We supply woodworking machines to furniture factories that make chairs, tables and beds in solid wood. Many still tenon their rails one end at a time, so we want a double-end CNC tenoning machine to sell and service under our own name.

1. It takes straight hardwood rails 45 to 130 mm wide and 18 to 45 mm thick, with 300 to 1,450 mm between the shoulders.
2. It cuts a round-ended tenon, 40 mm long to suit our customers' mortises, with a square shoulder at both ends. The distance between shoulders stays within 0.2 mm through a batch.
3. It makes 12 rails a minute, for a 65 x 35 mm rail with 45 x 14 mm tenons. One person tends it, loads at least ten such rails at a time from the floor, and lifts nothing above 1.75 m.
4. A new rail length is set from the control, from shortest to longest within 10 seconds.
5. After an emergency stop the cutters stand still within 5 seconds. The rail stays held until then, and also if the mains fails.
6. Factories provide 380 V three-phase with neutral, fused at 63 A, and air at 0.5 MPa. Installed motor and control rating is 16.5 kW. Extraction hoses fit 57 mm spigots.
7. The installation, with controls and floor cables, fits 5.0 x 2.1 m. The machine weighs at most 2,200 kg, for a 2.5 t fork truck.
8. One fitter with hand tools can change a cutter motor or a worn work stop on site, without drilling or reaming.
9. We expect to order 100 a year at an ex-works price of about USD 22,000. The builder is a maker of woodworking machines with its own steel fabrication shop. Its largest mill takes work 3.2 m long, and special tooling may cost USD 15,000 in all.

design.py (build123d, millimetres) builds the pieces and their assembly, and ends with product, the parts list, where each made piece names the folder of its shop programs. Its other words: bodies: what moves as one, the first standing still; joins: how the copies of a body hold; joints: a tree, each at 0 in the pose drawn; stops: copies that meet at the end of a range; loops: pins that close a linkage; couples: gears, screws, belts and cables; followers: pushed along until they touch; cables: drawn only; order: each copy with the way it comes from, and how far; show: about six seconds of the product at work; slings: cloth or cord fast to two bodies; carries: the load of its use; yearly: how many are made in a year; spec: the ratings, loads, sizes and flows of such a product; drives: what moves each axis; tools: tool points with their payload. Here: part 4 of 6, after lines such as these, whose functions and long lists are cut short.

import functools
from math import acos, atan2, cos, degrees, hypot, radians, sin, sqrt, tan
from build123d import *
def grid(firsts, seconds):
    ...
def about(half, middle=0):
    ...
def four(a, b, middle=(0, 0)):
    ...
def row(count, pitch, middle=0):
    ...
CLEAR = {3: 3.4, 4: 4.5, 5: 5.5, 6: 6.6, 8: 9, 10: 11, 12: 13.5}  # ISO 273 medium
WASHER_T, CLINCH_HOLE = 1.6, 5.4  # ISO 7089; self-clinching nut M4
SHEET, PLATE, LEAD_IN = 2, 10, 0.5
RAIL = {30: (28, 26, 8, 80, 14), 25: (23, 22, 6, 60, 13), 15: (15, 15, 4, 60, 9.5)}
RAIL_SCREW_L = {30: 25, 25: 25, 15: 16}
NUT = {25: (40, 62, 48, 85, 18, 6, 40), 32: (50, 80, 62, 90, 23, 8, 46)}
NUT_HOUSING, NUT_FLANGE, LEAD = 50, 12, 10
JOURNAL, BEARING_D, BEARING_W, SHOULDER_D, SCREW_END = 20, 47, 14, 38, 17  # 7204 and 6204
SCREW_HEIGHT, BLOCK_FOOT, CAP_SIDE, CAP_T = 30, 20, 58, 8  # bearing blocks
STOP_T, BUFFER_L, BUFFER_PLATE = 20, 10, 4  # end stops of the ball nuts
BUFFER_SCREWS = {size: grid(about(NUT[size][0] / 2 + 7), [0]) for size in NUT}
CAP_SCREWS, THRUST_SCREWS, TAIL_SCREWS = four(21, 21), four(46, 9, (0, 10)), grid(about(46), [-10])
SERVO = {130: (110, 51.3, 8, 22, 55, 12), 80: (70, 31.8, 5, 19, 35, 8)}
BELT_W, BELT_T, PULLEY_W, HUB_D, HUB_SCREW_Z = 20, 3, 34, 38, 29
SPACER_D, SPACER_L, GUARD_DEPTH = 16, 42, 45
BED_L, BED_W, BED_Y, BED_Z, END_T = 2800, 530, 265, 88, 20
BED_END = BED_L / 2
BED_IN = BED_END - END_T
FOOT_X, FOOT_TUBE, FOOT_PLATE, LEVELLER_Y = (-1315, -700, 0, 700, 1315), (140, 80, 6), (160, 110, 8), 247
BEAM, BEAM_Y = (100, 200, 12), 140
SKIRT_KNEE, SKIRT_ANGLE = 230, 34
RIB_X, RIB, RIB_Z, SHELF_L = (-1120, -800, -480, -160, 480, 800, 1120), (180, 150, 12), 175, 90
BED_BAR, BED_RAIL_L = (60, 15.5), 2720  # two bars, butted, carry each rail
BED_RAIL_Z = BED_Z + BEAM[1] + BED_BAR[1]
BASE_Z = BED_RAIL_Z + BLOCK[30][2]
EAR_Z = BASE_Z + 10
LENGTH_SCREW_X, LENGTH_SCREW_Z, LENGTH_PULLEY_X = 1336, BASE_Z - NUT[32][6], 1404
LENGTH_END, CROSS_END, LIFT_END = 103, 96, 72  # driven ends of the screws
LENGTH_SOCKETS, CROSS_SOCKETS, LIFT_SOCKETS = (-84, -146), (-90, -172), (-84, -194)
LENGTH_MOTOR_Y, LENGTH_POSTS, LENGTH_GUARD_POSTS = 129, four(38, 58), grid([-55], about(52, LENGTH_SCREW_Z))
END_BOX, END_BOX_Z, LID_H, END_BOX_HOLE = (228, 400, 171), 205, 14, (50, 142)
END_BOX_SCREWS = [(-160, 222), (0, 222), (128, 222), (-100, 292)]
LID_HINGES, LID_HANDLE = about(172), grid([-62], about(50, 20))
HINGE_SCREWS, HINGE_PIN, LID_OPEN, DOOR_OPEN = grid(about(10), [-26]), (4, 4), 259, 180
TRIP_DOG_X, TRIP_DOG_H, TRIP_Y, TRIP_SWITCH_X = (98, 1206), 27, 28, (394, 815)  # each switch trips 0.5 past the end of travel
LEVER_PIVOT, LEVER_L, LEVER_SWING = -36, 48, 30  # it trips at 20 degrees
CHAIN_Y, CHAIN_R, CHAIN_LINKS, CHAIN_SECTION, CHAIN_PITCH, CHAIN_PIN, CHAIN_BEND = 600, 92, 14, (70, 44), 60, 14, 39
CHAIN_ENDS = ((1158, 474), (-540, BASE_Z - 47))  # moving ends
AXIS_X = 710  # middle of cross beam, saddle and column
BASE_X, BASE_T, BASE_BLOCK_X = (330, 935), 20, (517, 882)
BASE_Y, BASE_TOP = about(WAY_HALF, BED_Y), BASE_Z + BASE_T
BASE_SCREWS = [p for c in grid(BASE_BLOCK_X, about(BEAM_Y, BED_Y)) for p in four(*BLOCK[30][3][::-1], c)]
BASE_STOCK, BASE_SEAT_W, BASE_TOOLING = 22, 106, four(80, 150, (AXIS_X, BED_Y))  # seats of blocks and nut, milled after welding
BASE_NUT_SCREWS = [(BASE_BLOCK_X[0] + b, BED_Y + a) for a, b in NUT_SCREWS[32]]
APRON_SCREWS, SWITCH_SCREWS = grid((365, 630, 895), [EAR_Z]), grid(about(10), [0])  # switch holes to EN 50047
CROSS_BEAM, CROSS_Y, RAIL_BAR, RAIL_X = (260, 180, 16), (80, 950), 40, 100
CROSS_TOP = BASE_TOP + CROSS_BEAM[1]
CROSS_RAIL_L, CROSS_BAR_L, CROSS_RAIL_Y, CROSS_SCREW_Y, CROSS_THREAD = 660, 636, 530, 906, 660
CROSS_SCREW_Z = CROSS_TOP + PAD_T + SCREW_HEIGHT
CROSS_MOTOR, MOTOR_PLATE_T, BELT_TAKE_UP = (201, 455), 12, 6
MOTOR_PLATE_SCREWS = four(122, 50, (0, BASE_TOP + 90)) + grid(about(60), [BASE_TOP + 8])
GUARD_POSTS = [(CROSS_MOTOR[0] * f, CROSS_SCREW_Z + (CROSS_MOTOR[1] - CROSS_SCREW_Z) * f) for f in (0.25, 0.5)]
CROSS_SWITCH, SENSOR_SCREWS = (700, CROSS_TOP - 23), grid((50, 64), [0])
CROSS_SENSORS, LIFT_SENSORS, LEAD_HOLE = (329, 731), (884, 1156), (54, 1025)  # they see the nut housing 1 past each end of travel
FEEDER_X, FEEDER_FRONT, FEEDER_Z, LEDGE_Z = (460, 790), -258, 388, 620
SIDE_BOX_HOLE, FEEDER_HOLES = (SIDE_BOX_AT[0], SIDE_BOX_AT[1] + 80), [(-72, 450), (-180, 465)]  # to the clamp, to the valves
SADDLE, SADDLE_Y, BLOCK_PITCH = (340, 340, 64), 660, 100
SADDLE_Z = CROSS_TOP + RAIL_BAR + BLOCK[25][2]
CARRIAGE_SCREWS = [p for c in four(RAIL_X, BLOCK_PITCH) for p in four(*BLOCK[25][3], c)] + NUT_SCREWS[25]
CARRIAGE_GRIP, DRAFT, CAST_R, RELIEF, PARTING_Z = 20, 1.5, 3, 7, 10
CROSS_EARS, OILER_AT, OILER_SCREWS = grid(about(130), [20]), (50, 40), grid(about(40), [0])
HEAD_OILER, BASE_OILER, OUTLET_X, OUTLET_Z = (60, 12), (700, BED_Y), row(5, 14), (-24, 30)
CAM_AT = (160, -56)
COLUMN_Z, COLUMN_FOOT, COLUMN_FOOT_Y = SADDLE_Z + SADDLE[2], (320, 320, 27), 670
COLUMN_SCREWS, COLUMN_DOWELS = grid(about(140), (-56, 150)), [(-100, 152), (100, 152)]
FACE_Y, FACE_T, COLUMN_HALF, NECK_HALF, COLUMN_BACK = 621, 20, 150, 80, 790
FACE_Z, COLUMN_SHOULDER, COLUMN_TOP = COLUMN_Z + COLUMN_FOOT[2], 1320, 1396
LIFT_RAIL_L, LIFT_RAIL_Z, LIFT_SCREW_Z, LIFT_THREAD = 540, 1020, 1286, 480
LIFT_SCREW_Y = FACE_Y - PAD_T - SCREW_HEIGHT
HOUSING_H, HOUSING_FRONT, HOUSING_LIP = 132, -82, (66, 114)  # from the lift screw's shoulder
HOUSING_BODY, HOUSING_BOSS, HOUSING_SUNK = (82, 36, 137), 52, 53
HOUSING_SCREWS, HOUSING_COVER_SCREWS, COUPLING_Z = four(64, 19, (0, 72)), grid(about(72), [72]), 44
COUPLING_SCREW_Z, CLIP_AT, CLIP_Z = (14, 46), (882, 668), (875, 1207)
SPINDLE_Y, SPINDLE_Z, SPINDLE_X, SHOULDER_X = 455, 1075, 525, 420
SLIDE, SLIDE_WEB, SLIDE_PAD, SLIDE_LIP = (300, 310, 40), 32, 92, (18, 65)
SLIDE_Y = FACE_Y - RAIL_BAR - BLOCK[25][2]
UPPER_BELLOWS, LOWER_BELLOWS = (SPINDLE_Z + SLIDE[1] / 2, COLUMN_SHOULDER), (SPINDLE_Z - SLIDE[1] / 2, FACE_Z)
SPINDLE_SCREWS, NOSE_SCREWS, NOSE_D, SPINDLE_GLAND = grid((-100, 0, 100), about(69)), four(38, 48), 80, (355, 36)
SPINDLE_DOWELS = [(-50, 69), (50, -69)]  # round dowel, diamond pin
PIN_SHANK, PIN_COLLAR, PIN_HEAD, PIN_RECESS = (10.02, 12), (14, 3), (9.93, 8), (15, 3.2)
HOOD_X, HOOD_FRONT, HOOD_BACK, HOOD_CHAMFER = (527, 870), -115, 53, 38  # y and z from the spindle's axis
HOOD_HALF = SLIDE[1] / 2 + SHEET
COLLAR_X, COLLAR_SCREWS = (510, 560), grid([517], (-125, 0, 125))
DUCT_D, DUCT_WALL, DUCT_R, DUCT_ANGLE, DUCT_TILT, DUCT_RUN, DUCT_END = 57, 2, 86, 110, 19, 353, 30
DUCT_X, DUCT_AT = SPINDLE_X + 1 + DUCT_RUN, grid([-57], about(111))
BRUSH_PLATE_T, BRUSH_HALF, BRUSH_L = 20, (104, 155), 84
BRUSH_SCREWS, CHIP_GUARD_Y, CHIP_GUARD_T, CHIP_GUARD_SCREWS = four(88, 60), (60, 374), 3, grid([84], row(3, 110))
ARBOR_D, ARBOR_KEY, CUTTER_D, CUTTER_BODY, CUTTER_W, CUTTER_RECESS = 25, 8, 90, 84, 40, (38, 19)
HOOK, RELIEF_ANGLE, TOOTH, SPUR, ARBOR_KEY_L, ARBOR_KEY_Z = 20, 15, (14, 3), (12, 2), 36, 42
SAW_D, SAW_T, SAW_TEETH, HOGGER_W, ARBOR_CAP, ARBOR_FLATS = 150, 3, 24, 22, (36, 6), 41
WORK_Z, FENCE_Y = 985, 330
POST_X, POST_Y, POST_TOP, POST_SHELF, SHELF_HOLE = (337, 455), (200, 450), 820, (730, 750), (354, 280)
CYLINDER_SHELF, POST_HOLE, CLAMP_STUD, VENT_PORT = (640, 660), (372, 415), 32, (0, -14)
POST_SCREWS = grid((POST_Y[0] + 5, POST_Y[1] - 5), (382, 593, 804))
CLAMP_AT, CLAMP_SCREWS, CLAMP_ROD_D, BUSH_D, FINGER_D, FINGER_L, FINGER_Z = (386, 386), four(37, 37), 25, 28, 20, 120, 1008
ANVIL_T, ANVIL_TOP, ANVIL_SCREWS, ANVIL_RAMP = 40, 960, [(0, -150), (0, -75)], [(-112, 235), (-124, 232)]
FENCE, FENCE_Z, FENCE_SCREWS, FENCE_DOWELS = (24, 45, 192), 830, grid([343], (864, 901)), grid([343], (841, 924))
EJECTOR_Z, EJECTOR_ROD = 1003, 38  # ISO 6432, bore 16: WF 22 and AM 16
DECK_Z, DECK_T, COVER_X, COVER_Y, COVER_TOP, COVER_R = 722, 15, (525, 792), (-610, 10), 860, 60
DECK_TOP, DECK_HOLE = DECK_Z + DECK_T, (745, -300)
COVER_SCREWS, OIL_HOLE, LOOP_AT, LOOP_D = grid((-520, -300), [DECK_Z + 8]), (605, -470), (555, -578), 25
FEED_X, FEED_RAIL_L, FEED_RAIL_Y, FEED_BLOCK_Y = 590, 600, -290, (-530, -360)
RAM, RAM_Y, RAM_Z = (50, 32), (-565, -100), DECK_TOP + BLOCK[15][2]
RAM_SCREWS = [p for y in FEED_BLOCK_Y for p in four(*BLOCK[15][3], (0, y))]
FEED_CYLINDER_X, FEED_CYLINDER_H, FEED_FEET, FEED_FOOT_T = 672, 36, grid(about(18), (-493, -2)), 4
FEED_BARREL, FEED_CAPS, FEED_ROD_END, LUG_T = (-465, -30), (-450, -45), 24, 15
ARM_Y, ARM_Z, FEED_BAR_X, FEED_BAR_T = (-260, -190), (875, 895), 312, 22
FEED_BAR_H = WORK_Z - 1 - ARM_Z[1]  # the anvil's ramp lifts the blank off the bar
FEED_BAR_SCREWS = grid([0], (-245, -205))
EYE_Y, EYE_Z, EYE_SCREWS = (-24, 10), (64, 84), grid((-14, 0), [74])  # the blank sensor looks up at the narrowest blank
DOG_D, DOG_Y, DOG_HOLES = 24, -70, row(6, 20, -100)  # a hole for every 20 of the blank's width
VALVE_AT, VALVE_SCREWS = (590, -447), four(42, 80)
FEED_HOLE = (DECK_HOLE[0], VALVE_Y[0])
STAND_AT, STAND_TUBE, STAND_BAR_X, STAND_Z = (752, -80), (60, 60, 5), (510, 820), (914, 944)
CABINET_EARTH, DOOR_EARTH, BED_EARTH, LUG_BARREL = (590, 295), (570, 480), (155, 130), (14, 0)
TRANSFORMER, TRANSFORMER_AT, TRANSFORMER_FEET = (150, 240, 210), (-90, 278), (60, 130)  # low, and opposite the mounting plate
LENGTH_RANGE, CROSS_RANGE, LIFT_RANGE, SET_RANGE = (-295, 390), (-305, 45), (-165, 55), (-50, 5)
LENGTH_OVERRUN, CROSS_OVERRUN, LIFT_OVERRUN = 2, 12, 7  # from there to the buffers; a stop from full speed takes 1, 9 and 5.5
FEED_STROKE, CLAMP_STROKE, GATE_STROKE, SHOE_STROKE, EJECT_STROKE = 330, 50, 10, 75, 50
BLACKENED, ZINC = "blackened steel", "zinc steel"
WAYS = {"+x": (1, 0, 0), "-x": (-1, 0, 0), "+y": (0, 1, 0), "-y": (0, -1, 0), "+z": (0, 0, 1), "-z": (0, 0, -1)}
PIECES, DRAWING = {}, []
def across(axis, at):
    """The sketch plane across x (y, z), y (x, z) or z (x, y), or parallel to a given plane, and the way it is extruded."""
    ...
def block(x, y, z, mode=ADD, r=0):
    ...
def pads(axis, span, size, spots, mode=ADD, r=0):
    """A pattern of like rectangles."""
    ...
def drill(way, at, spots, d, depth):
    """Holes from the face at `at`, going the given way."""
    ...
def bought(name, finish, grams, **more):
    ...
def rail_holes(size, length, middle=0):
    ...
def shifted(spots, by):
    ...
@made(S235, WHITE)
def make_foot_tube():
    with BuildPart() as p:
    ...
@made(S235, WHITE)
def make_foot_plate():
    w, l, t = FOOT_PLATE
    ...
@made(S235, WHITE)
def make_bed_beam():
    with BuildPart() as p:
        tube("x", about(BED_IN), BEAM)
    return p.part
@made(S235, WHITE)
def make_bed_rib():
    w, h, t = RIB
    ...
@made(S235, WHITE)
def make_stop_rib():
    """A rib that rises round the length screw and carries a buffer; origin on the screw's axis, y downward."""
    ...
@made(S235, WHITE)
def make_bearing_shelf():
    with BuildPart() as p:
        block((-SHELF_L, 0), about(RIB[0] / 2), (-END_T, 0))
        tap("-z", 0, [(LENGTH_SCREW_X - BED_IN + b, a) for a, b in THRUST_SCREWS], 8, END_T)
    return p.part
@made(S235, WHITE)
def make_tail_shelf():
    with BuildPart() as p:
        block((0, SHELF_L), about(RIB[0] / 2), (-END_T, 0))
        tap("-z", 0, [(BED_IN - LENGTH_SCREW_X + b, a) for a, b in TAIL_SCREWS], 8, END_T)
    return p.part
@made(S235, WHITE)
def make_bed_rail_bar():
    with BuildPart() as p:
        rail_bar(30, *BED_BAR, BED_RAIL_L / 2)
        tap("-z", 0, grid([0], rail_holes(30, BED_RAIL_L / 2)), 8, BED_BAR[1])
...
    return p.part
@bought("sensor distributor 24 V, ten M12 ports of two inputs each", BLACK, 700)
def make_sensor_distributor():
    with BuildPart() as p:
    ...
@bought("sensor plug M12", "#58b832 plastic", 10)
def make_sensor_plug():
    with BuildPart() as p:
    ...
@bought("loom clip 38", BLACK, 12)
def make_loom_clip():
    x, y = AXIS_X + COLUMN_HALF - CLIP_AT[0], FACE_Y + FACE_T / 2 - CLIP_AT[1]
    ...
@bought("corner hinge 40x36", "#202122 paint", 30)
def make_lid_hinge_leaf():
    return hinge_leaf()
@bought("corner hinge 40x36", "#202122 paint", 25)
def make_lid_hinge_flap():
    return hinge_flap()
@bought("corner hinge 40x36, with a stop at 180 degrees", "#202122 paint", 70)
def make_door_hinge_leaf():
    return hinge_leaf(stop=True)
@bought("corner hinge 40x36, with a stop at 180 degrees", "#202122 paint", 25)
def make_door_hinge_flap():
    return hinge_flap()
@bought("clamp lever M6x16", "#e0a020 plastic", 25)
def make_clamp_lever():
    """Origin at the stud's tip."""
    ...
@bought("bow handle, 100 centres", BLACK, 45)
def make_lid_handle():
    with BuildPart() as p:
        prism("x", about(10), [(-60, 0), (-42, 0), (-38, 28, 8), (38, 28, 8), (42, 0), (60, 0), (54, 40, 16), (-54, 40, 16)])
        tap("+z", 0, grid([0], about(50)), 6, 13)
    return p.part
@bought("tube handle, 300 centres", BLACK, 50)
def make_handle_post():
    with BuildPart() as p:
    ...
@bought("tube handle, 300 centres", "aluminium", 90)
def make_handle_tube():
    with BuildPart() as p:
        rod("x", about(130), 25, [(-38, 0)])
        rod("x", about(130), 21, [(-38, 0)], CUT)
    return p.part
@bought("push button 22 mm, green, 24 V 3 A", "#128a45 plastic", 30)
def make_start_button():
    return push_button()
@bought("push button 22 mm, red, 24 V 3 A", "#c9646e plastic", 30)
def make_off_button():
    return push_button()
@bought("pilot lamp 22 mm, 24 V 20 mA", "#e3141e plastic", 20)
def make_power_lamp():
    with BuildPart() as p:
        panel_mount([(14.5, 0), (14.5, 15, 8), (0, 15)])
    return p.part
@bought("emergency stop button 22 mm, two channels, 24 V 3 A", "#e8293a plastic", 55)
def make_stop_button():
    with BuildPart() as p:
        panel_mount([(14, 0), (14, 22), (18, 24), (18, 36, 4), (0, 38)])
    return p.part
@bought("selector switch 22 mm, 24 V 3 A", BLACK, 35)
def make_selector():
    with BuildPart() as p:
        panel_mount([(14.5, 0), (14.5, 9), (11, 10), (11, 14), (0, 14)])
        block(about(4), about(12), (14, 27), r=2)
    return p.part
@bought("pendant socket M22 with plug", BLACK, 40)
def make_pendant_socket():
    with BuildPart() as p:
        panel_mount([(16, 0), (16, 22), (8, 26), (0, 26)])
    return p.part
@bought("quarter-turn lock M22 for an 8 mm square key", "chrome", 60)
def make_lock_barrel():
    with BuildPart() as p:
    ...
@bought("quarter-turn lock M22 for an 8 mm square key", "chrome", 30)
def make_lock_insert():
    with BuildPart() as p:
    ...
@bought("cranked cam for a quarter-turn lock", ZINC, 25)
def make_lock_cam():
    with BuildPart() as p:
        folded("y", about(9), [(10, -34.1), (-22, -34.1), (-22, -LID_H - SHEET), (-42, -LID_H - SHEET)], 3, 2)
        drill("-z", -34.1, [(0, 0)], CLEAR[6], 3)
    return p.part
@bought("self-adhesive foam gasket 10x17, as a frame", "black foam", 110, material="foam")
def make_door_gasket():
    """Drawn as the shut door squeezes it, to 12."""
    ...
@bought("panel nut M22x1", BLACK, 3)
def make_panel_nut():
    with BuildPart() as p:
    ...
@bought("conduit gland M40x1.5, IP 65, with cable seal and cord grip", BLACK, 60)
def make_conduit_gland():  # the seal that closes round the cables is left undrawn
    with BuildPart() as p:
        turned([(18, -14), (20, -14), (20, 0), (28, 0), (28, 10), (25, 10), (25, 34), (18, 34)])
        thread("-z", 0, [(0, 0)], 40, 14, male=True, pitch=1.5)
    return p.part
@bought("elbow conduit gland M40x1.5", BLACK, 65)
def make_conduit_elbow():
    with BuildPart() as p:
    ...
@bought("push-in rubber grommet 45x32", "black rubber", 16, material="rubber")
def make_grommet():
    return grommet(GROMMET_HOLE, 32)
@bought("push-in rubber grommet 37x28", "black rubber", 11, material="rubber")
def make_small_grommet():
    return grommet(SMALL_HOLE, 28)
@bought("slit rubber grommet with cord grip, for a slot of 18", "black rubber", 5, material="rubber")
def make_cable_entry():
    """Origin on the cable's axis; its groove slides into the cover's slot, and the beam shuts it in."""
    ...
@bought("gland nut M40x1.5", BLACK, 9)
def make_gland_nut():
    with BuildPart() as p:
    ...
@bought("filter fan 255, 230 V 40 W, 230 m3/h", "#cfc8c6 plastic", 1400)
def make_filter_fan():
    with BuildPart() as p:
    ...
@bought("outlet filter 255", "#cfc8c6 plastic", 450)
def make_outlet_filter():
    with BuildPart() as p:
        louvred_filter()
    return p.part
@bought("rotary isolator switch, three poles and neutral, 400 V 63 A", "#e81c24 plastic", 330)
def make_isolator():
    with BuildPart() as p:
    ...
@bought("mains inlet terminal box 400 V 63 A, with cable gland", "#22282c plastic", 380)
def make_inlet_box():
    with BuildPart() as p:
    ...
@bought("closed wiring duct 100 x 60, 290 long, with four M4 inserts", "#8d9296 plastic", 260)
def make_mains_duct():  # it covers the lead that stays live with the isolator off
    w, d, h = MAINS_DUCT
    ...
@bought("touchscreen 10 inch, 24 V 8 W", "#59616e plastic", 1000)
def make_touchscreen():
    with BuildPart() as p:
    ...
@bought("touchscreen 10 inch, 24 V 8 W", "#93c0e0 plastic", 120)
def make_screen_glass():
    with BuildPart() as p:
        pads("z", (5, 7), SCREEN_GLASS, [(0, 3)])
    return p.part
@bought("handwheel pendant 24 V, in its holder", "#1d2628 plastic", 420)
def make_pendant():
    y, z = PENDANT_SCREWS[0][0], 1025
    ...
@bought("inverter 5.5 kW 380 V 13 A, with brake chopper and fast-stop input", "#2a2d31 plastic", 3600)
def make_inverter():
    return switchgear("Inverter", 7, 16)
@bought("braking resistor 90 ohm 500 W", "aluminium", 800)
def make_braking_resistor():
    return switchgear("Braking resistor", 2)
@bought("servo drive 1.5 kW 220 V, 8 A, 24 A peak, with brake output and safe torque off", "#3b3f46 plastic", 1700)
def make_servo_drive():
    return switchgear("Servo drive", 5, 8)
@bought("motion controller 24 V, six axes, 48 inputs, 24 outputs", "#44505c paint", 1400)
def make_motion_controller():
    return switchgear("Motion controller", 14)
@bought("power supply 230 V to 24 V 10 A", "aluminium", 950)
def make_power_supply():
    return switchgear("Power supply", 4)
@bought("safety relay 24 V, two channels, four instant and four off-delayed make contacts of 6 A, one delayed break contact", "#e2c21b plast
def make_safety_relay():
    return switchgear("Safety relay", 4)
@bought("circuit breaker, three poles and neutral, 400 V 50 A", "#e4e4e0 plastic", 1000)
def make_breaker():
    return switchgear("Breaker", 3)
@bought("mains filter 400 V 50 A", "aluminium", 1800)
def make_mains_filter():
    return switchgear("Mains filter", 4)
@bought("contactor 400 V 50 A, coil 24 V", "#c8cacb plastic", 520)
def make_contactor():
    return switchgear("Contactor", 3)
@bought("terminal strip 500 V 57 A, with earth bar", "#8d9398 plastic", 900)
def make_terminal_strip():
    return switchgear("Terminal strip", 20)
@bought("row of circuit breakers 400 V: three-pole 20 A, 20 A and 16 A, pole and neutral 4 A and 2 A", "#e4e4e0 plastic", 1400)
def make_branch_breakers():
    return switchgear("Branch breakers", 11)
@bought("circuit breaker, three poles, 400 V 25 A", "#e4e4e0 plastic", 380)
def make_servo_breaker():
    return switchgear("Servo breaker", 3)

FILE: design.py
@bought("three-phase autotransformer 380 V to 220 V 10 kVA", "#4b4f52 paint", 30000)
def make_transformer():
    w, l, h = TRANSFORMER
    with BuildPart() as p:
        block(about(w / 2), about(TRANSFORMER_FEET[1] + 10), (0, 3), r=4)
        block(about(38), about(l / 2 - 10), (3, h))
        pads("z", (45, h - 45), (w - 20, l / 3 - 3), grid([0], row(3, l / 3)), r=14)
        drill("-z", 3, four(*TRANSFORMER_FEET), CLEAR[6], 3)
    return p.part


# ================================================================ fitting
COPIES, BODIES, JOINS, ORDER = {}, {"bed": []}, [], []
JOINTS, COUPLES, FOLLOWERS, LOOPS, DRIVES, STOPS, SLINGS, TOOLS = [], [], [], [], [], [], [], []
LINKS, PLUGS, LUGS, OILERS, CARRIAGES = {}, {}, {}, {}, {}
STANDARDS = {"Cap screw": "ISO4762", "Button screw": "ISO7380", "Set screw": "ISO4026", "Hex bolt": "ISO4017", "Hex nut": "ISO4032", "Washer": "ISO7089"}
HERE = Location()


def mirrored(place, even=("x", 0)):
    """The mirror image of a place, for a piece that is symmetric about its own plane `even`."""
    plane, k = Plane(place), "xyz".index(even[0])
    axes = [plane.x_dir, plane.y_dir, plane.z_dir]
    origin = plane.origin + axes[k] * (2 * even[1])
    axes[k] = -axes[k]
    return Plane(*(Vector(-v.X, v.Y, v.Z) for v in (origin, axes[0], axes[2]))).location


def facing(way, at, spots):
    """Places on a face, with z pointing the given way."""
    return [Plane(across(way[1], at)[0].from_local_coords(s), z_dir=WAYS[way]).location for s in spots]


def back(way):
    return "+-"[way[0] == "+"] + way[1]

class Bench:
    """Fits copies to a body in the order of assembly. Places and ways are given in its frame; side -1 mirrors them."""

    def __init__(self, body, steps, frame=HERE, side=1):
        self.body, self.steps, self.frame, self.side = body, steps, frame, side

    def at(self, place):
        return Bench(self.body, self.steps, self.frame * place, self.side)

    def on(self, body):
        return Bench(body, self.steps, self.frame, self.side)

    def aside(self):
        return Bench(self.body, [], self.frame, self.side)

    def alike(self, place, even=("x", 0)):
        """For a sub-assembly that is the same on both stations."""
        return Bench(self.body, self.steps, self.world(place, even))

    def world(self, place, even=("x", 0)):
        return self.frame * place if self.side > 0 else mirrored(self.frame * place, even)

    def point(self, *p):
        return [round(v, 3) for v in self.world(Pos(*p)).position]

    def way(self, way):
        tip = self.point(*WAYS.get(way, way))
        return [round(b - a, 3) for a, b in zip(self.point(0, 0, 0), tip)]

    def add(self, name, place=HERE, even=("x", 0)):
        if name + " right" in PIECES:
            name += " right" if self.side > 0 else " left"
        kind, _, size = name.rpartition(" ")
        if kind in STANDARDS:
            PIECES.setdefault(name, {"bought": f"{STANDARDS[kind]} {size}", "finish": BLACKENED})
        COPIES.setdefault(name, []).append(self.world(place, even))
        copy = f"{name}-{len(COPIES[name])}"
        BODIES.setdefault(self.body, []).append(copy)
        return copy

    def step(self, copies, way, travel=400):
        """way: where they come from, or a list of moves from their place outward."""
        move = {"path": [self.way(w) for w in way]} if isinstance(way, list) else {"in_place": way} if way == "wound" else {"from": self.way(way), "travel": travel}
        self.steps.append({"put": list(copies), **move})
        return copies

    def put(self, name, place=HERE, way="+z", travel=400, even=("x", 0), **joins):
        """One copy, or a list of them for a list of places; joins: kind=the copy or copies that each is joined to."""
        many = isinstance(place, list)
        copies = self.step([self.add(name, p, even) for p in (place if many else [place])], way, travel)
        for kind, others in joins.items():
            JOINS.extend([copy, other, kind] for copy in copies for other in ([others] if isinstance(others, str) else others))
        return copies if many else copies[0]

    def screws(self, name, way, at, spots, out=None):
        """Screws that bear on the face at `at` and go the given way; out: further moves, from there outward."""
        travel = int(name.rpartition("x")[2]) + 5
        move = [tuple(-travel * v for v in WAYS[way]), *out] if out else back(way)
        return self.put(name, facing(back(way), at, spots), move, travel)

    def mount(self, name, built, way="+z", travel=400):
        self.steps.append({"group": name, "steps": built.steps})
        self.step(["@" + name], way, travel)


def copies(name, piece):
    return [place * piece for place in COPIES[name]]


def joint(name, kind, on, moves, bench, axis="+z", **more):
    JOINTS.append({"name": name, "type": kind, "on": on, "moves": moves, "at": bench.point(0, 0, 0), "axis": bench.way(axis), **more})


def fit_guide(bench, rail, block, size, length, blocks, way, travel):
    """A rail along the bench's y, screwed down; then its blocks, as (body, y), run on over its end."""
    _, _, m, _, grip = RAIL[size]
    bench.put(rail, travel=100)
    bench.screws(f"Cap screw M{m}x{RAIL_SCREW_L[size]}", "-z", grip, grid([0], rail_holes(size, length)), out=[(0, 0, 60)])
    for body, y in blocks:
        bench.on(body).put(block, Pos(0, y, 0), way, travel)


def fit_bearing(bench, turning, kind, z, way, screw):
    """The inner ring is pressed on a k5 journal; the outer ring slides into an H7 seat."""
    inner, outer = bench.on(turning).add(kind + " inner ring", Pos(0, 0, z)), bench.add(kind + " outer ring", Pos(0, 0, z))
    bench.step([inner, outer], way, 130)
    JOINS.append([inner, screw, "press"])


def screw_set(bench, name, screw, size, length, end, nuts, housing="Thrust block"):
    """Builds a ball screw aside with its nuts, as (body, z, way of the flange), and its three bearings. Gives the bench and the copies."""
    b, turning = bench.aside(), name + " screw"
    nut, holder = ("Length nut", "Length nut housing") if size == 32 else ("Ball nut", "Nut housing")
    seats = [b.on(body).at(Pos(0, 0, z) * Rot(0, 90 - 90 * way, 0)) for body, z, way in nuts]
    shaft, *running = b.step([b.on(turning).add(screw)] + [s.add(nut) for s in seats], "-y")
    half, m = NUT[size][4:6]
    for s in seats:
        s.put(holder, HERE, "-z", 1100)
        s.screws(f"Cap screw M{m}x25", "-z", NUT_HOUSING / 2 + NUT_FLANGE, four(half, half))
    b.put(housing, HERE, "+z", 150)
    for z in (0, BEARING_W):
        fit_bearing(b, turning, "Thrust", z, "+z", shaft)
    b.on(turning).put("Locknut", Pos(0, 0, 2 * BEARING_W), "+z", 130)
    b.put("Bearing cap", Pos(0, 0, 2 * BEARING_W), "+z", 130)
    b.screws("Cap screw M5x16", "-z", 2 * BEARING_W + CAP_T, CAP_SCREWS)
    b.on(turning).put("Screw key", Pos(0, 0, end - 14), [(8, 0, 0), (0, 0, 120)], press=shaft)
    fit_bearing(b, turning, "Tail", -length - BEARING_W, "-z", shaft)
    b.put("Tail block", Pos(0, 0, -length), "-z", 40)
    joint(turning, "hinge", bench.body, turning, bench)
    return b, shaft, running


def stop_places(nut, size, travel, overrun):
    """The faces of the two end stops of a ball nut that stands at that place, with its flange toward +z."""
    front, gap = NUT_HOUSING / 2 + NUT_FLANGE, overrun + BUFFER_L
    return [nut * Pos(0, 0, front - NUT[size][3] + travel[0] - gap), nut * Pos(0, 0, front + travel[1] + gap) * Rot(0, 180, 0)]


LENGTH_STOPS = stop_places(Plane((BASE_BLOCK_X[0], BED_Y, LENGTH_SCREW_Z), (0, 1, 0), (-1, 0, 0)).location, 32, (-LENGTH_RANGE[1], -LENGTH_RANGE[0]), LENGTH_OVERRUN)
CROSS_STOPS = stop_places(Pos(AXIS_X, SADDLE_Y, CROSS_SCREW_Z) * Rot(-90, 0, 0), 25, CROSS_RANGE, CROSS_OVERRUN)
LIFT_STOPS = stop_places(Pos(0, LIFT_SCREW_Y, SPINDLE_Z), 25, LIFT_RANGE, LIFT_OVERRUN)


def fit_buffers(bench, name, size, places):
    for place in places:
        bench.at(place).put(name, HERE, "-y")
        bench.at(place).screws("Button screw M5x12", "-z", BUFFER_PLATE, BUFFER_SCREWS[size], out=[(0, -400, 0)])


def fit_oiler(bench, name):
    """An oil distributor on the face y = 0 of the bench."""
    OILERS[name] = bench
    bench.put("Oil distributor", HERE, "-y", 100)
    bench.screws("Cap screw M5x25", "+y", -18, OILER_SCREWS)


def fit_servo(bench, name, kind, frame, sockets, screw, coupled=None, elbow=0):
    """A servo whose flange lies on the bench's z = 0, with its plugs; its rotor turns alone, or on the bench of the screw it is coupled to."""
    half, t = SERVO[frame][1], SERVO[frame][5]
    motor = bench.step([bench.add(kind + " motor"), (coupled or bench.on(name + " rotor")).add(kind + " rotor")], "-z", 250)
    bench.screws(screw, "+z", -t, four(half, half))
    plugs = [Pos(frame / 2 + 16, 0, z) * Rot(elbow, 0, 0) for z in sockets]
    for piece, place in zip(("Motor plug", "Encoder plug"), plugs):
        bench.put(piece, place, "+x", 15)
    PLUGS[name] = [bench.at(place) for place in plugs]
    if not coupled:
        joint(name + " rotor", "hinge", bench.body, name + " rotor", bench)
    return motor


def fit_pulley(bench, name, bore, way="+z"):
    copy = bench.put(name, HERE, way, 60)
    bench.screws("Set screw M6x8", "-y", bore / 2 + 8, [(0, HUB_SCREW_Z)])
    return copy


def thrust_of(torque, ratio=1):
    """Newtons at a ball nut, at nine tenths efficiency."""
    return round(torque * ratio * 0.9 * radians(360) / (LEAD / 1000), -1)


def servo_drive(name, motor, torque, rpm, ratio=1, brake=False):
    DRIVES.append({"joint": name, "by": motor, "rated": thrust_of(torque, ratio), "peak": thrust_of(3 * torque, ratio), "speed": round(rpm / 60 * LEAD / ratio), "brake": brake})


def fit_cylinder(bench, name, kind, way, axis, stroke, newtons, speed, travel=400):
    """An air cylinder and its joint; the force is that at 0.5 MPa."""
    pair = bench.step([bench.add(kind + " cylinder"), bench.on(name).add(kind + " piston")], way, travel)
    joint(name, "slide", bench.body, name, bench, axis, range=[0, stroke])  # its own end caps stop it
    DRIVES.append({"joint": name, "by": pair, "rated": newtons, "peak": round(1.2 * newtons), "speed": speed})


def hinge_nuts(bench, sheet, spots, way):
    """Clinch nuts behind the hinges' leaves (-x) or flaps (-z)."""
    holes = [(y + a, b) if way == "-x" else (b, y + a) for y in spots for a, b in HINGE_SCREWS]
    bench.put("Clinch nut", facing(way, -SHEET, holes), way, 10, press=sheet)


def fit_hinges(bench, name, spots):
    """Corner hinges along the bench's y. Gives their pin, and the last one's flap and leaf."""
    for y in spots:
        b = bench.at(Pos(0, y, 0))
        pair = b.step([b.add(f"{name.capitalize()} hinge leaf"), b.on(name).add(f"{name.capitalize()} hinge flap")], (1, 0, 1), 60)
        b.screws("Button screw M4x8", "-x", 4, HINGE_SCREWS)
        b.on(name).screws("Button screw M4x8", "-z", 4, [s[::-1] for s in HINGE_SCREWS])
    return bench.at(Pos(HINGE_PIN[0], 0, HINGE_PIN[1])), pair[::-1]


def fit_in_panel(bench, name, places, t=SHEET):
    for place in places:
        bench.at(place).put(name, HERE, "+z", 60)
        bench.at(place).put("Panel nut", Pos(0, 0, -t), "-z", 36)


def fit_earth(bench, name, x, spot, way="-x", sheet=None, t=SHEET):
    """An earth point on a face that looks the given way: a screw in plate, a clinch stud in sheet. The washer's teeth cut through the paint."""
    point = LUGS[name] = bench.at(Plane((x, *spot), (0, 0, 1), WAYS[way]).location)
    if sheet:
        point.put("Clinch stud", Pos(0, 0, -t), "-z", 30, press=sheet)
    point.put("Lock washer", travel=100)
    point.put("Earth lug", Pos(0, 0, 1), travel=100)
    if sheet:
        point.put("Hex nut M6", Pos(0, 0, 2), travel=30)
    else:
        point.screws("Cap screw M6x12", "-z", 2, [(0, 0)])


def fit_bed(bed):
    middle = bed.at(Pos(0, BED_Y, 0))
    feet = middle.put("Foot tube", [Pos(x, 0, BED_Z - FOOT_TUBE[1] / 2) for x in FOOT_X])
    for x, foot in zip(FOOT_X, feet):
        for turn in (0, 180):
            middle.at(Pos(x, 0, 0) * Rot(0, 0, turn)).put("Foot plate", Pos(0, -LEVELLER_Y, 0), "-y", weld=foot)
    beams = middle.put("Bed beam", [Pos(0, y, BED_Z + BEAM[1] / 2) for y in about(BEAM_Y)], weld=feet)
    middle.put("Bed rib", [Pos(x, 0, RIB_Z) for x in RIB_X], weld=beams)
    bed.put("Stop rib", LENGTH_STOPS, weld=beams)
    middle.put("Bearing shelf", Pos(BED_IN, 0, LENGTH_SCREW_Z - SCREW_HEIGHT), weld=beams)
    middle.put("Tail shelf", Pos(-BED_IN, 0, LENGTH_SCREW_Z - SCREW_HEIGHT), weld=beams)
    for y, beam in zip(about(BEAM_Y), beams):
        for x in about(BED_RAIL_L / 4):
            middle.put("Bed rail bar", Pos(x, y, BED_RAIL_Z) * Rot(0, 0, 90), weld=beam)
    front = bed.put("Front skirt", HERE, "-y", weld=feet + beams[:1])
    rear = bed.put("Rear skirt", Pos(0, BED_W, 0) * Rot(0, 0, 180), "+y", weld=feet + beams[1:])
    middle.put("Tail end plate", Pos(END_T / 2 - BED_END, 0, 0), "-x", weld=beams + [front, rear])
    middle.put("Drive end plate", Pos(BED_END - END_T / 2, 0, 0), "+x", weld=beams + [front, rear])
    dogs, slope = grid(TRIP_DOG_X, [TRIP_Y]), SKIRT_KNEE + TRIP_Y * tan(radians(SKIRT_ANGLE))
    bed.put("Trip dog", [Pos(*dog, slope) for dog in dogs], weld=front)
    bed.screws("Cap screw M8x12", "-z", slope + TRIP_DOG_H, dogs)
    fit_buffers(bed, "Length buffer", 32, LENGTH_STOPS)
    for k, (x, y) in enumerate(grid(FOOT_X, about(LEVELLER_Y)), 1):
        leveller = middle.aside().at(Pos(x, y, 0))
        leveller.put("Hex bolt M12x45", Pos(0, 0, 45))
        leveller.put("Hex nut M12", Pos(0, 0, FOOT_PLATE[2] + FOOT_TUBE[2]), "-z", 30)
        middle.mount(f"leveller {k}", leveller, [(0, 0, 18), (0, y / 2, 0)])

    fit_earth(middle, "bed", -BED_END, BED_EARTH)
    blocks = [(f"station {hand}", -side * x) for hand, side in (("left", -1), ("right", 1)) for x in BASE_BLOCK_X[::side]]
    for y in about(BEAM_Y):
        fit_guide(middle.at(Pos(0, y, BED_RAIL_Z) * Rot(0, 0, 90)), "Bed rail", "Bed block", 30, BED_RAIL_L, blocks, "-y", BED_L)
    axis = middle.at(Plane((LENGTH_SCREW_X, 0, LENGTH_SCREW_Z), (0, -1, 0), (1, 0, 0)).location)
    nuts = [(f"station {hand}", side * BASE_BLOCK_X[0] - LENGTH_SCREW_X, -side) for hand, side in (("right", 1), ("left", -1))]
    joint("length", "slide", "bed", "station right", middle.at(Pos(AXIS_X, 0, BASE_Z)), "+x", range=list(LENGTH_RANGE))
    joint("length left", "slide", "bed", "station left", middle.at(Pos(-AXIS_X, 0, BASE_Z)), "-x", range=list(LENGTH_RANGE))
    built, shaft, (right, left) = screw_set(axis, "length", "Length screw", 32, 2 * LENGTH_SCREW_X, LENGTH_END, nuts)
    axis.mount("length screw set", built, "-y")
    axis.screws("Cap screw M8x35", "+y", SCREW_HEIGHT - BLOCK_FOOT, THRUST_SCREWS + shifted(TAIL_SCREWS, (0, -2 * LENGTH_SCREW_X)))
    wheel = fit_pulley(axis.on("length screw").at(Pos(0, 0, LENGTH_PULLEY_X - LENGTH_SCREW_X)), "Length screw pulley", SCREW_END)

    posts = shifted(LENGTH_POSTS, (LENGTH_MOTOR_Y, LENGTH_SCREW_Z))
    flange_x = BED_END + SPACER_L + PLATE
    drive = middle.aside().at(Plane((flange_x, LENGTH_MOTOR_Y, LENGTH_SCREW_Z), (0, -1, 0), (-1, 0, 0)).location)
    drive.put("Length motor plate")
    motor = fit_servo(drive, "length", "Length", 80, LENGTH_SOCKETS, "Cap screw M5x16", elbow=-90)
    pinion = fit_pulley(drive.on("length rotor").at(Pos(0, 0, flange_x - LENGTH_PULLEY_X) * Rot(180, 0, 0)), "Length motor pulley", SERVO[80][3], "-z")
    middle.put("Spacer", facing("+x", BED_END, posts), "+x")
    loop = axis.put("Length belt", Pos(0, 0, LENGTH_PULLEY_X - LENGTH_SCREW_X) * Rot(0, 0, 180), "+z", 60)
    middle.mount("length drive", drive, [(0, -22, 0), (400, 0, 0)])  # its pulley enters where the belt's loop is wide, and draws it taut
    middle.screws("Cap screw M6x65", "-x", flange_x, posts)
    COUPLES.append({"follows": "length screw", "drive": "length", "ratio": -360 / LEAD, "between": [shaft, right], "unit": True})
    # The left nut has a left-hand thread, and shares the right one's piece
    COUPLES.append({"follows": "length left", "drive": "length screw", "ratio": -LEAD / 360, "between": [left, shaft], "unit": True})
    # The teeth give exactly 3 to 1; pulleys and belt are drawn smooth
    COUPLES.append({"follows": "length rotor", "drive": "length screw", "between": [pinion, wheel], "belt": loop})
    servo_drive("length", motor, 2.4, 1350, 3, brake=True)  # four fifths of the screw's whirling speed

    middle.put("Spacer", facing("+x", BED_END, LENGTH_GUARD_POSTS), "+x")
    w, l, h = END_BOX
    corner = Pos(BED_END + w, 0, END_BOX_Z + h + LID_H)
    b = middle.aside()
    box = b.put("End box", Pos(BED_END + w / 2, 0, END_BOX_Z))
    hinge_nuts(b.at(corner), box, LID_HINGES, "-x")
    middle.mount("end box", b, [(0, 0, -195), (400, 0, 0)])
    for y, z in END_BOX_SCREWS:
        middle.screws("Cap screw M6x12", "-x", BED_END + SHEET, [(y, z)], out=[(80, 0, 0), (0, -50 - y, 0), (0, 0, 300)])
    middle.put("Small grommet", facing("+y", l / 2, shifted([END_BOX_HOLE], (BED_END + w / 2, END_BOX_Z))), "+y", press=box)
    middle.put("Length guard", Pos(BED_END, 0, 0))
    middle.screws("Cap screw M6x55", "-x", BED_END + SPACER_L + SHEET, LENGTH_GUARD_POSTS, out=[(0, -60, 0), (0, 0, 300)])
    top = middle.at(corner * Pos(-w / 2, 0, 0))
    lid = top.aside().on("lid")
    hinge_nuts(lid.at(Pos(w / 2, 0, 0)), lid.put("End box lid", Rot(180, 0, 0)), LID_HINGES, "-z")
    handle = lid.put("Lid handle", Pos(LID_HANDLE[0][0], (LID_HANDLE[0][1] + LID_HANDLE[1][1]) / 2, 0))
    lid.screws("Button screw M6x12", "+z", -SHEET, LID_HANDLE)
    top.mount("end box lid", lid)
    pin, _ = fit_hinges(middle.at(corner), "lid", LID_HINGES)
    joint("lid", "hinge", "bed", "lid", pin, "+y", range=[0, LID_OPEN], holds_by="hand")
    STOPS.extend([{"joint": "lid", "at": 0, "between": ["End box lid-1", box]}, {"joint": "lid", "at": LID_OPEN, "between": [handle, box]}])


def fit_base(station, hand):
    b = station.aside()
    plate = b.put("Base plate", Pos(0, 0, BASE_Z))
    beam = b.put("Cross beam", Pos(AXIS_X, 0, 0), weld=plate)
    b.put("Cross rail bar", [Pos(x, CROSS_RAIL_Y, CROSS_TOP + RAIL_BAR) for x in about(RAIL_X, AXIS_X)], even=("y", 0), weld=beam)
    for piece, y in (("Thrust pad", CROSS_SCREW_Y), ("Tail pad", CROSS_SCREW_Y - CROSS_THREAD)):
        b.put(piece, Pos(AXIS_X, y, CROSS_SCREW_Z) * Rot(-90, 0, 0), weld=beam)
    b.put("Stop plate", CROSS_STOPS, weld=beam)
    wall = b.put("Bulkhead", Pos(0, CROSS_Y[0] - END_T / 2, 0), even=("y", 0), weld=[plate, beam])
    box = b.put("Feeder box", HERE, "-y", weld=wall)
    ledge = b.put("Feeder ledge", weld=[box, wall])
    deck = b.put("Deck", Pos(0, 0, DECK_Z), weld=[box, ledge])
    post = b.put("Stand post", Pos(*STAND_AT, DECK_TOP), weld=deck)
    b.put("Stand bar", Pos(0, STAND_AT[1], sum(STAND_Z) / 2), even=("y", 0), weld=post)
    post = b.put("Clamp post", weld=plate)
    for span in (CYLINDER_SHELF, POST_SHELF):
        b.put("Post shelf", Pos(*CLAMP_AT, sum(span) / 2), even=("z", 0), weld=post)
    if station.side > 0:
        arm = b.put("Chain arm", Pos(AXIS_X, CHAIN_Y - 70, BASE_TOP - 20), "-z", weld=beam)
        b.put("Chain post", Pos(CHAIN_ENDS[0][0], CHAIN_Y - 50, BASE_TOP), "+x", weld=arm)
    else:
        b.alike(HERE).put("Chain hanger", Pos(CHAIN_ENDS[1][0], CHAIN_Y, BASE_TOP), "-z", weld=beam)
    b.put("Grommet", facing("+z", DECK_TOP, [DECK_HOLE, FEED_HOLE]), press=deck)
    b.put("Small grommet", facing("-y", POST_Y[0], [POST_HOLE]), "-y", press=post)
    for way, x, spot in zip(("-x", "+x"), FEEDER_X, FEEDER_HOLES):
        b.put("Small grommet", facing(way, x, [spot]), way, press=box)
    fit_buffers(b, "Axis buffer", 25, CROSS_STOPS)
    fit_oiler(b.alike(Pos(*BASE_OILER, BASE_TOP - BASE_STOCK) * Rot(90, 0, 0)), "base " + hand)
    station.mount("base " + hand, b)
    station.screws("Cap screw M10x35", "-z", BASE_TOP, BASE_SCREWS)
    station.screws("Cap screw M8x30", "-z", BASE_TOP, BASE_NUT_SCREWS)
    station.put("Apron", Pos(0, BASE_Y[0] - 1.5, 0), "-y", even=("y", 0))
    station.screws("Button screw M5x12", "+y", BASE_Y[0] - 3, APRON_SCREWS)
    if station.side > 0:
        fit_trips(station)


def fit_trips(station):
    for k, name, x, axis in zip((1, 2), ("inner trip", "outer trip"), TRIP_SWITCH_X, ("-y", "+y")):
        switch = station.at(Pos(x, BASE_Y[0] - 3, EAR_Z))
        FOLLOWERS.append({"joint": name, "between": [fit_switch(switch, name, "Cap screw M4x35"), f"Trip dog-{k}"], "toward": -1})
        joint(name, "hinge", station.body, name, switch.at(Pos(0, -25, LEVER_PIVOT)), axis, range=[0, LEVER_SWING])


def fit_switch(bench, body, screw):
    """Gives the lever, which is fitted to that body."""
    _, lever = bench.step([bench.add("Limit switch"), bench.on(body).add("Switch lever")], "-y")
    bench.screws(screw, "+y", -25, SWITCH_SCREWS)
    return lever


def fit_sensor(bench):
    bench.put("Home sensor", even=("y", 0))
    bench.screws("Cap screw M4x25", "-z", 18, SENSOR_SCREWS)


def fit_cross_axis(station, hand):
    name, body = "cross " + hand, "column " + hand
    beam = station.at(Pos(AXIS_X, 0, 0))
    for y in CROSS_SENSORS:
        fit_sensor(beam.at(Pos(0, y, CROSS_TOP)))
    for x in about(RAIL_X):
        blocks = [(body, y - CROSS_RAIL_Y) for y in about(BLOCK_PITCH, SADDLE_Y)]
        fit_guide(beam.at(Pos(x, CROSS_RAIL_Y, CROSS_TOP + RAIL_BAR)), "Cross rail", "Axis block", 25, CROSS_RAIL_L, blocks, "+y", 500)
    joint(name, "slide", station.body, body, beam.at(Pos(0, SADDLE_Y, SADDLE_Z)), "+y", range=list(CROSS_RANGE))
    axis = beam.alike(Pos(0, CROSS_SCREW_Y, CROSS_SCREW_Z) * Rot(-90, 0, 0))
    built, shaft, (nut,) = screw_set(axis, name, "Cross screw", 25, CROSS_THREAD, CROSS_END, [(body, SADDLE_Y - CROSS_SCREW_Y, 1)])
    axis.mount(name + " screw set", built, "-y")
    axis.screws("Cap screw M8x35", "+y", SCREW_HEIGHT - BLOCK_FOOT, THRUST_SCREWS + shifted(TAIL_SCREWS, (0, -CROSS_THREAD)))

    rear = CROSS_Y[1] + MOTOR_PLATE_T
    beam.put("Cross motor plate", Pos(0, rear - MOTOR_PLATE_T / 2, 0), "+y", even=("y", 0))
    beam.screws("Cap screw M8x25", "-y", rear, MOTOR_PLATE_SCREWS)
    drive = beam.alike(Pos(CROSS_MOTOR[0], CROSS_Y[1], CROSS_MOTOR[1]) * Rot(-90, 0, 0)).at(Rot(0, 0, 90))
    motor = fit_servo(drive, name, "Cross", 130, CROSS_SOCKETS, "Cap screw M8x35", elbow=90 * station.side)
    bolts = four(SERVO[130][1], SERVO[130][1], CROSS_MOTOR)
    beam.put("Washer M8", facing("+y", rear, bolts), "+y", 20)
    beam.put("Motor nut", facing("+y", rear + WASHER_T, bolts), "+y", 20)
    wheel = fit_pulley(axis.on(name + " screw").at(Pos(0, 0, rear + 2 - CROSS_SCREW_Y)), "Cross screw pulley", SCREW_END)
    run = beam.at(Pos(0, rear, CROSS_SCREW_Z) * Rot(-90, 0, degrees(atan2(CROSS_SCREW_Z - CROSS_MOTOR[1], CROSS_MOTOR[0]))))
    hub = drive.on(name + " rotor").at(Pos(0, 0, MOTOR_PLATE_T + 2))
    pair = hub.aside()
    pinion = pair.put("Cross motor pulley")
    loop, = pair.step([run.add("Cross belt", Pos(0, 0, 2), ("y", 0))], "wound")
    hub.mount(name + " belt", pair, "+z", 60)  # the slack belt is laid between the flanges, and both slide on together
    hub.screws("Set screw M6x8", "-y", SERVO[130][3] / 2 + 8, [(0, HUB_SCREW_Z)])
    beam.put("Guard spacer", facing("+y", rear, GUARD_POSTS), "+y")
    run.put("Belt guard", Pos(cross_belt_span() / 2, 0, GUARD_DEPTH + SHEET) * Rot(180, 0, 0), even=("y", 0))
    beam.screws("Cap screw M6x55", "-y", rear + GUARD_DEPTH + SHEET, GUARD_POSTS)
    COUPLES.append({"follows": name + " screw", "drive": name, "ratio": -360 / LEAD, "between": [shaft, nut], "unit": True})
    COUPLES.append({"follows": name + " rotor", "drive": name + " screw", "between": [pinion, wheel], "belt": loop})
    servo_drive(name, motor, 5, 2500)

    saddle = CARRIAGES[name] = beam.alike(Pos(0, SADDLE_Y, SADDLE_Z)).on(body)
    built = saddle.aside()
    built.put("Saddle")
    cam = built.at(Pos(station.side * CAM_AT[0], CAM_AT[1], 0))
    cam.put("Trip cam", HERE, "-z")
    cam.screws("Cap screw M5x20", "+z", -12, grid([0], about(25)))
    fit_oiler(built.at(Pos(OILER_AT[0], -SADDLE[1] / 2, OILER_AT[1])), name)
    saddle.mount("saddle " + hand, built)
    saddle.screws("Cap screw M8x30", "-z", CARRIAGE_GRIP, CARRIAGE_SCREWS)
    for piece, s, end in (("Front bellows", -1, CROSS_Y[0]), ("Rear bellows", 1, CROSS_Y[1])):
        way = "+y" if s > 0 else "-y"
        SLINGS.append([saddle.on(station.body).put(piece), station.body, body])
        saddle.on(station.body).screws("Button screw M5x10", way, end - SADDLE_Y - s * SHEET, CROSS_EARS)
        saddle.screws("Button screw M5x10", back(way), s * (SADDLE[1] / 2 + SHEET), CROSS_EARS)
    fit_switch(beam.at(Plane((CROSS_BEAM[0] / 2, *CROSS_SWITCH), (0, -1, 0), (0, 0, -1)).location), station.body, "Cap screw M4x30")


def fit_column(station, hand):
    name, body = "lift " + hand, "head " + hand
    column = station.alike(Pos(AXIS_X, 0, 0)).on("column " + hand)
    b = column.aside()
    foot = b.put("Column foot", Pos(0, SADDLE_Y, COLUMN_Z))
    face = b.put("Column face", Pos(0, FACE_Y, 0), weld=foot)
    spine = b.put("Column spine", Pos(0, COLUMN_BACK, FACE_Z), "+y", weld=[foot, face])
    b.put("Column cap", Pos(0, FACE_Y + FACE_T, COLUMN_TOP), weld=[spine, face])
    rails = [Pos(x, FACE_Y - RAIL_BAR, LIFT_RAIL_Z) * Rot(90, 0, 0) for x in about(RAIL_X)]
    b.put("Lift rail bar", rails, "-y", weld=face)
    for piece, z in (("Housing pad", LIFT_SCREW_Z), ("Tail pad", LIFT_SCREW_Z - LIFT_THREAD)):
        b.put(piece, Pos(0, LIFT_SCREW_Y, z), "-y", weld=face)
    b.put("Stop plate", LIFT_STOPS, "-y", weld=face)
    fit_buffers(b, "Axis buffer", 25, LIFT_STOPS)
    column.mount("column weldment " + hand, b)
    column.put("Dowel", [Pos(x, SADDLE_Y + y, COLUMN_Z - 14) for x, y in COLUMN_DOWELS], travel=60, press=foot)
    column.screws("Cap screw M12x35", "-z", FACE_Z - 13, shifted(COLUMN_SCREWS, (0, SADDLE_Y)))
    for z in LIFT_SENSORS:
        fit_sensor(station.on(column.body).at(Pos(AXIS_X, FACE_Y, z) * Rot(90, 0, 0)))
    for rail in rails:
        blocks = [(body, z - LIFT_RAIL_Z) for z in about(BLOCK_PITCH, SPINDLE_Z)]
        fit_guide(column.at(rail), "Lift rail", "Axis block", 25, LIFT_RAIL_L, blocks, "+y", 500)
    station.on(column.body).put("Small grommet", facing("-y", FACE_Y, shifted([LEAD_HOLE], (AXIS_X, 0))), "-y", press=face)
    station.on(column.body).put("Loom clip", [Pos(*CLIP_AT, z) for z in CLIP_Z], "+x", even=("z", 0))
    station.on(column.body).screws("Button screw M5x10", "-x", AXIS_X + COLUMN_HALF + 2.5, grid([FACE_Y + FACE_T / 2], CLIP_Z))

    joint(name, "slide", column.body, body, column.at(Pos(0, SLIDE_Y, SPINDLE_Z)), range=list(LIFT_RANGE))
    axis = column.at(Pos(0, LIFT_SCREW_Y, LIFT_SCREW_Z))
    built, shaft, (nut,) = screw_set(axis, name, "Lift screw", 25, LIFT_THREAD, LIFT_END, [(body, SPINDLE_Z - LIFT_SCREW_Z, 1)], "Motor housing")
    axis.mount(name + " screw set", built, "-y")
    axis.screws("Cap screw M10x80", "+y", HOUSING_FRONT + HOUSING_SUNK, HOUSING_SCREWS)
    axis.screws("Cap screw M8x35", "+y", SCREW_HEIGHT - BLOCK_FOOT, shifted(TAIL_SCREWS, (0, -LIFT_THREAD)), out=[(0, -200, 0), (0, 0, 900)])
    turning = axis.on(name + " screw")
    turning.put("Coupling", Pos(0, 0, COUPLING_Z))
    motor = fit_servo(axis.at(Pos(0, 0, HOUSING_H) * Rot(180, 0, 90 - 90 * station.side)), name, "Lift", 130, LIFT_SOCKETS, "Cap screw M8x25", turning.at(Pos(0, 0, HOUSING_H) * Rot(180, 0, 0)))
    for z, d in zip(COUPLING_SCREW_Z, (SCREW_END, SERVO[130][3])):
        turning.screws("Set screw M6x8", "+y", -d / 2 - 8, [(0, COUPLING_Z + z)])
    front = axis.at(Pos(0, HOUSING_FRONT, 0))
    front.put("Housing cover", HERE, "-y")
    front.screws("Button screw M5x10", "+y", -SHEET, HOUSING_COVER_SCREWS)
    COUPLES.append({"follows": name + " screw", "drive": name, "ratio": -360 / LEAD, "between": [shaft, nut], "unit": True})
    servo_drive(name, motor, 4, 2000, brake=True)

    slide = CARRIAGES[name] = column.on(body).at(Pos(0, SLIDE_Y, SPINDLE_Z) * Rot(90, 0, 0))
    casting = slide.put("Head slide")
    dowel, pin = SPINDLE_DOWELS
    slide.put("Spindle dowel", facing("+z", SLIDE[2] - 14, [dowel]), travel=40, press=casting)
    clocked = Plane((*pin, SLIDE[2] - PIN_RECESS[1]), Vector(dowel) - Vector(pin), WAYS["+z"])  # its lands lie square to the line to the dowel
    slide.put("Diamond pin", clocked.location, travel=40, press=casting)
    slide.screws("Cap screw M8x30", "-z", CARRIAGE_GRIP, CARRIAGE_SCREWS)
    for piece, ends in (("Upper bellows", UPPER_BELLOWS), ("Lower bellows", LOWER_BELLOWS)):
        SLINGS.append([column.put(piece, HERE, [(0, -250, 0), (0, 0, 800)]), column.body, body])
        for way, s in (("-x", 1), ("+x", -1)):
            for holder, ear in zip((body, column.body), lift_ears(*ends)):
                column.on(holder).screws("Button screw M5x10", way, s * (COLUMN_HALF + SHEET), [ear])
    fit_oiler(slide.at(Plane((station.side * SLIDE[0] / 2, *HEAD_OILER), (0, -station.side, 0), (0, 0, -1)).location), name)

def fit_head(station, hand):
    name = "spindle " + hand
    head = station.on("head " + hand).at(Pos(0, SPINDLE_Y, SPINDLE_Z))
    nose, level = head.at(Pos(SPINDLE_X, 0, 0)), ("z", 0)
    arbor = head.on(name).alike(Pos(SHOULDER_X, 0, 0) * Rot(0, 90, 0))
    motor = head.step([nose.add("Spindle motor", even=level), arbor.add("Spindle rotor")], "-y")
    head.screws("Cap screw M8x25", "+y", SLIDE_Y - SLIDE[2] - SPINDLE_Y - 12, shifted(SPINDLE_SCREWS, (AXIS_X, 0)))
    plate = nose.aside()
    plate.put("Brush plate", even=level)
    plate.put("Chip guard", HERE, "+x", even=level)
    plate.screws("Button screw M5x12", "-x", CHIP_GUARD_T, CHIP_GUARD_SCREWS)
    nose.mount("brush plate " + hand, plate, "-x", 200)
    nose.screws("Cap screw M6x30", "+x", -BRUSH_PLATE_T, NOSE_SCREWS)

    arbor.put("Arbor key", Pos(0, 0, ARBOR_KEY_Z), [(10, 0, 0), (0, 0, -100)], press=motor[1])
    arbor.put("End saw", Pos(0, 0, CUTTER_W), "-z", 100)
    tool = arbor.put("Cutter head", HERE, "-z", 100)
    cap = CUTTER_RECESS[1] - ARBOR_CAP[1]
    arbor.put("Arbor cap", Pos(0, 0, cap), "-z", 100)
    arbor.put("Arbor washer", Pos(0, 0, cap - 2), "-z", 100)
    arbor.screws("Cap screw M10x30", "+z", cap - 2, [(0, 0)], out=[(0, 0, -100), (0, 700, 0)])
    joint(name, "hinge", head.body, name, arbor)
    DRIVES.append({"joint": name, "by": motor, "rated": 4.4, "peak": 6.6, "speed": 12000 * 6})
    TOOLS.append({"on": tool, "at": arbor.point(0, 0, 0), "payload_kg": 0})

    nose.put("Brush", Pos(-BRUSH_PLATE_T, 0, 0), "-x", 150, even=level)
    nose.screws("Button screw M5x12", "+x", -BRUSH_PLATE_T - 3, BRUSH_SCREWS, out=[(-120, 0, 0), (0, 0, 700)])
    hood = head.aside()
    shell = hood.put("Hood shell", even=level)
    end = hood.put("Hood end", Pos(HOOD_X[1] + SHEET / 2, 0, 0), "+x", weld=shell)
    hood.put("Dust duct", [Pos(DUCT_X, y, z) * Rot(DUCT_TILT, 0, 0) for y, z in DUCT_AT], "+x", even=level, weld=end)
    hood.put("Hood collar", HERE, "-x", even=level, weld=shell)
    head.mount("hood " + hand, hood, "-y", 300)
    head.screws("Button screw M5x10", "-z", HOOD_HALF, hood_screws())
    head.screws("Button screw M5x10", "+z", -HOOD_HALF, hood_screws())
    head.screws("Button screw M5x10", "+y", HOOD_FRONT - SHEET, COLLAR_SCREWS)


def fit_clamp(station, hand):
    name = "clamp " + hand
    b = station.aside().at(Pos(*CLAMP_AT, POST_SHELF[1]))
    anvil = b.put("Anvil")
    b.put("Clamp bush", Pos(0, 0, ANVIL_TOP - POST_SHELF[1]), "+z", 60, press=anvil)
    b.put("Clamp bush", Rot(180, 0, 0), "-z", 60, press=anvil)
    station.mount("anvil " + hand, b)
    station.screws("Cap screw M10x35", "+z", POST_SHELF[0], shifted(ANVIL_SCREWS, CLAMP_AT), out=[(-150, 0, 0)])
    shelf = station.at(Pos(*CLAMP_AT, CYLINDER_SHELF[0]))
    fit_cylinder(shelf, name, "Clamp", [(0, 0, -15), (-200, 0, 0)], "+z", CLAMP_STROKE, 2260, 250)
    shelf.screws("Cap screw M8x110", "+z", -95, CLAMP_SCREWS, out=[(-150, 0, 0)])  # tightened once the rod has centred the cylinder
    shelf.put("Vent valve", facing("-y", -47, [VENT_PORT]), [(0, -15, 0), (-150, 0, 0)])
    shelf.on(name).put("Clamp nut", Pos(0, 0, 10), [(0, 0, 30), (-150, 0, 0)])
    top = station.on(name).at(Pos(*CLAMP_AT, FINGER_Z))
    top.put("Clamp rod")
    finger = top.put("Clamp finger", Rot(90, 0, 0), "-y", 200)
    top.screws("Set screw M8x12", "-z", FINGER_D / 2 - 0.02 + 12, [(0, 0)])
    top.put("Finger sleeve", Rot(90, 0, 0), "-y", 100, press=finger)
    x = CLAMP_AT[0] - ANVIL_T / 2 - FENCE[0] / 2
    station.put("Fence dowel", facing("+x", x - 8, FENCE_DOWELS), "-x", 60, press=anvil)
    station.put("Fence", Pos(x, FENCE_Y, FENCE_Z), "-x", 100)
    station.screws("Cap screw M10x40", "+x", x - FENCE[0] / 2, FENCE_SCREWS)
    fit_cylinder(station.at(Pos(x, FENCE_Y + FENCE[1], EJECTOR_Z)), "ejector " + hand, "Ejector", "+y", "-y", EJECT_STROKE, 100, 300)
    station.put("Post panel", Pos(POST_X[0] - SHEET / 2, 0, 0), "-x", 100)
    station.screws("Button screw M5x10", "+x", POST_X[0] - SHEET, POST_SCREWS)


def fit_feeder(station, hand):
    name = "feed " + hand
    valves = station.at(Pos(*VALVE_AT, DECK_Z))
    valves.put("Valve bank", HERE, "-y", even=("y", 0))
    valves.screws("Cap screw M5x25", "+z", -14, VALVE_SCREWS)
    blocks = [(name, y - FEED_RAIL_Y) for y in FEED_BLOCK_Y[::-1]]
    fit_guide(station.at(Pos(FEED_X, FEED_RAIL_Y, DECK_TOP)), "Feed rail", "Small block", 15, FEED_RAIL_L, blocks, "-y", 400)
    cylinder = station.at(Pos(FEED_CYLINDER_X, RAM_Y[1], DECK_TOP))
    fit_cylinder(cylinder, name, "Feed", "-y", "+y", FEED_STROKE, 630, 500, travel=600)
    cylinder.screws("Cap screw M8x16", "-z", FEED_FOOT_T, FEED_FEET, out=[(0, 0, 70), (0, -150, 0), (0, 0, 700)])
    feed = station.on(name)
    b = feed.aside()
    ram = b.put("Feed ram", Pos(FEED_X, 0, RAM_Z))
    b.put("Ram lug", Pos(FEED_CYLINDER_X, RAM_Y[1], DECK_TOP + FEED_CYLINDER_H), "+y", even=("z", 0), weld=ram)
    riser = b.put("Ram riser", Pos(FEED_X, sum(ARM_Y) / 2, RAM_Z + RAM[1]), weld=ram)
    b.put("Feed arm", Pos(FEED_BAR_X, 0, sum(ARM_Z) / 2), even=("z", 0), weld=riser)
    bar = b.at(Pos(FEED_BAR_X, 0, ARM_Z[1]))
    carrier = bar.put("Feed bar")
    bar.screws("Cap screw M8x35", "+z", ARM_Z[0] - ARM_Z[1], FEED_BAR_SCREWS)
    bar.put("Feed dog", Pos(0, DOG_Y, FEED_BAR_H))
    bar.screws("Cap screw M8x25", "-z", FEED_BAR_H + 12, [(0, DOG_Y)])
    bar.put("Blank sensor", Pos(FEED_BAR_T / 2, 0, 0), "+x", even=("x", 6))
    bar.screws("Cap screw M4x25", "-x", FEED_BAR_T / 2 + 12, EYE_SCREWS)
    feed.mount("ram " + hand, b, [(0, 30, 0), (0, 0, 60), (0, -120, 0), (0, 0, 700)])
    feed.screws("Cap screw M5x40", "-z", RAM_Z + RAM[1], shifted(RAM_SCREWS, (FEED_X, 0)))
    TOOLS.append({"on": carrier, "at": feed.point(FEED_BAR_X, -20, ARM_Z[1] + FEED_BAR_H), "payload_kg": 5})
    for piece, y in (("Ram washer", LUG_T), ("Rod nut", LUG_T + 2)):
        cylinder.on(name).put(piece, facing("+y", y, [(0, FEED_CYLINDER_H)]), [(0, 150, 0), (0, 0, 900)])

    b = station.aside()
    wall = b.put("Feed cover wall")
    b.put("Feed cover top", Pos(0, 0, COVER_TOP - SHEET / 2), even=("z", 0), weld=wall)
    station.mount("feed cover " + hand, b, "-y", 700)
    station.screws("Button screw M5x10", "+x", COVER_X[0], COVER_SCREWS)
    station.screws("Button screw M5x10", "-x", COVER_X[1], COVER_SCREWS)
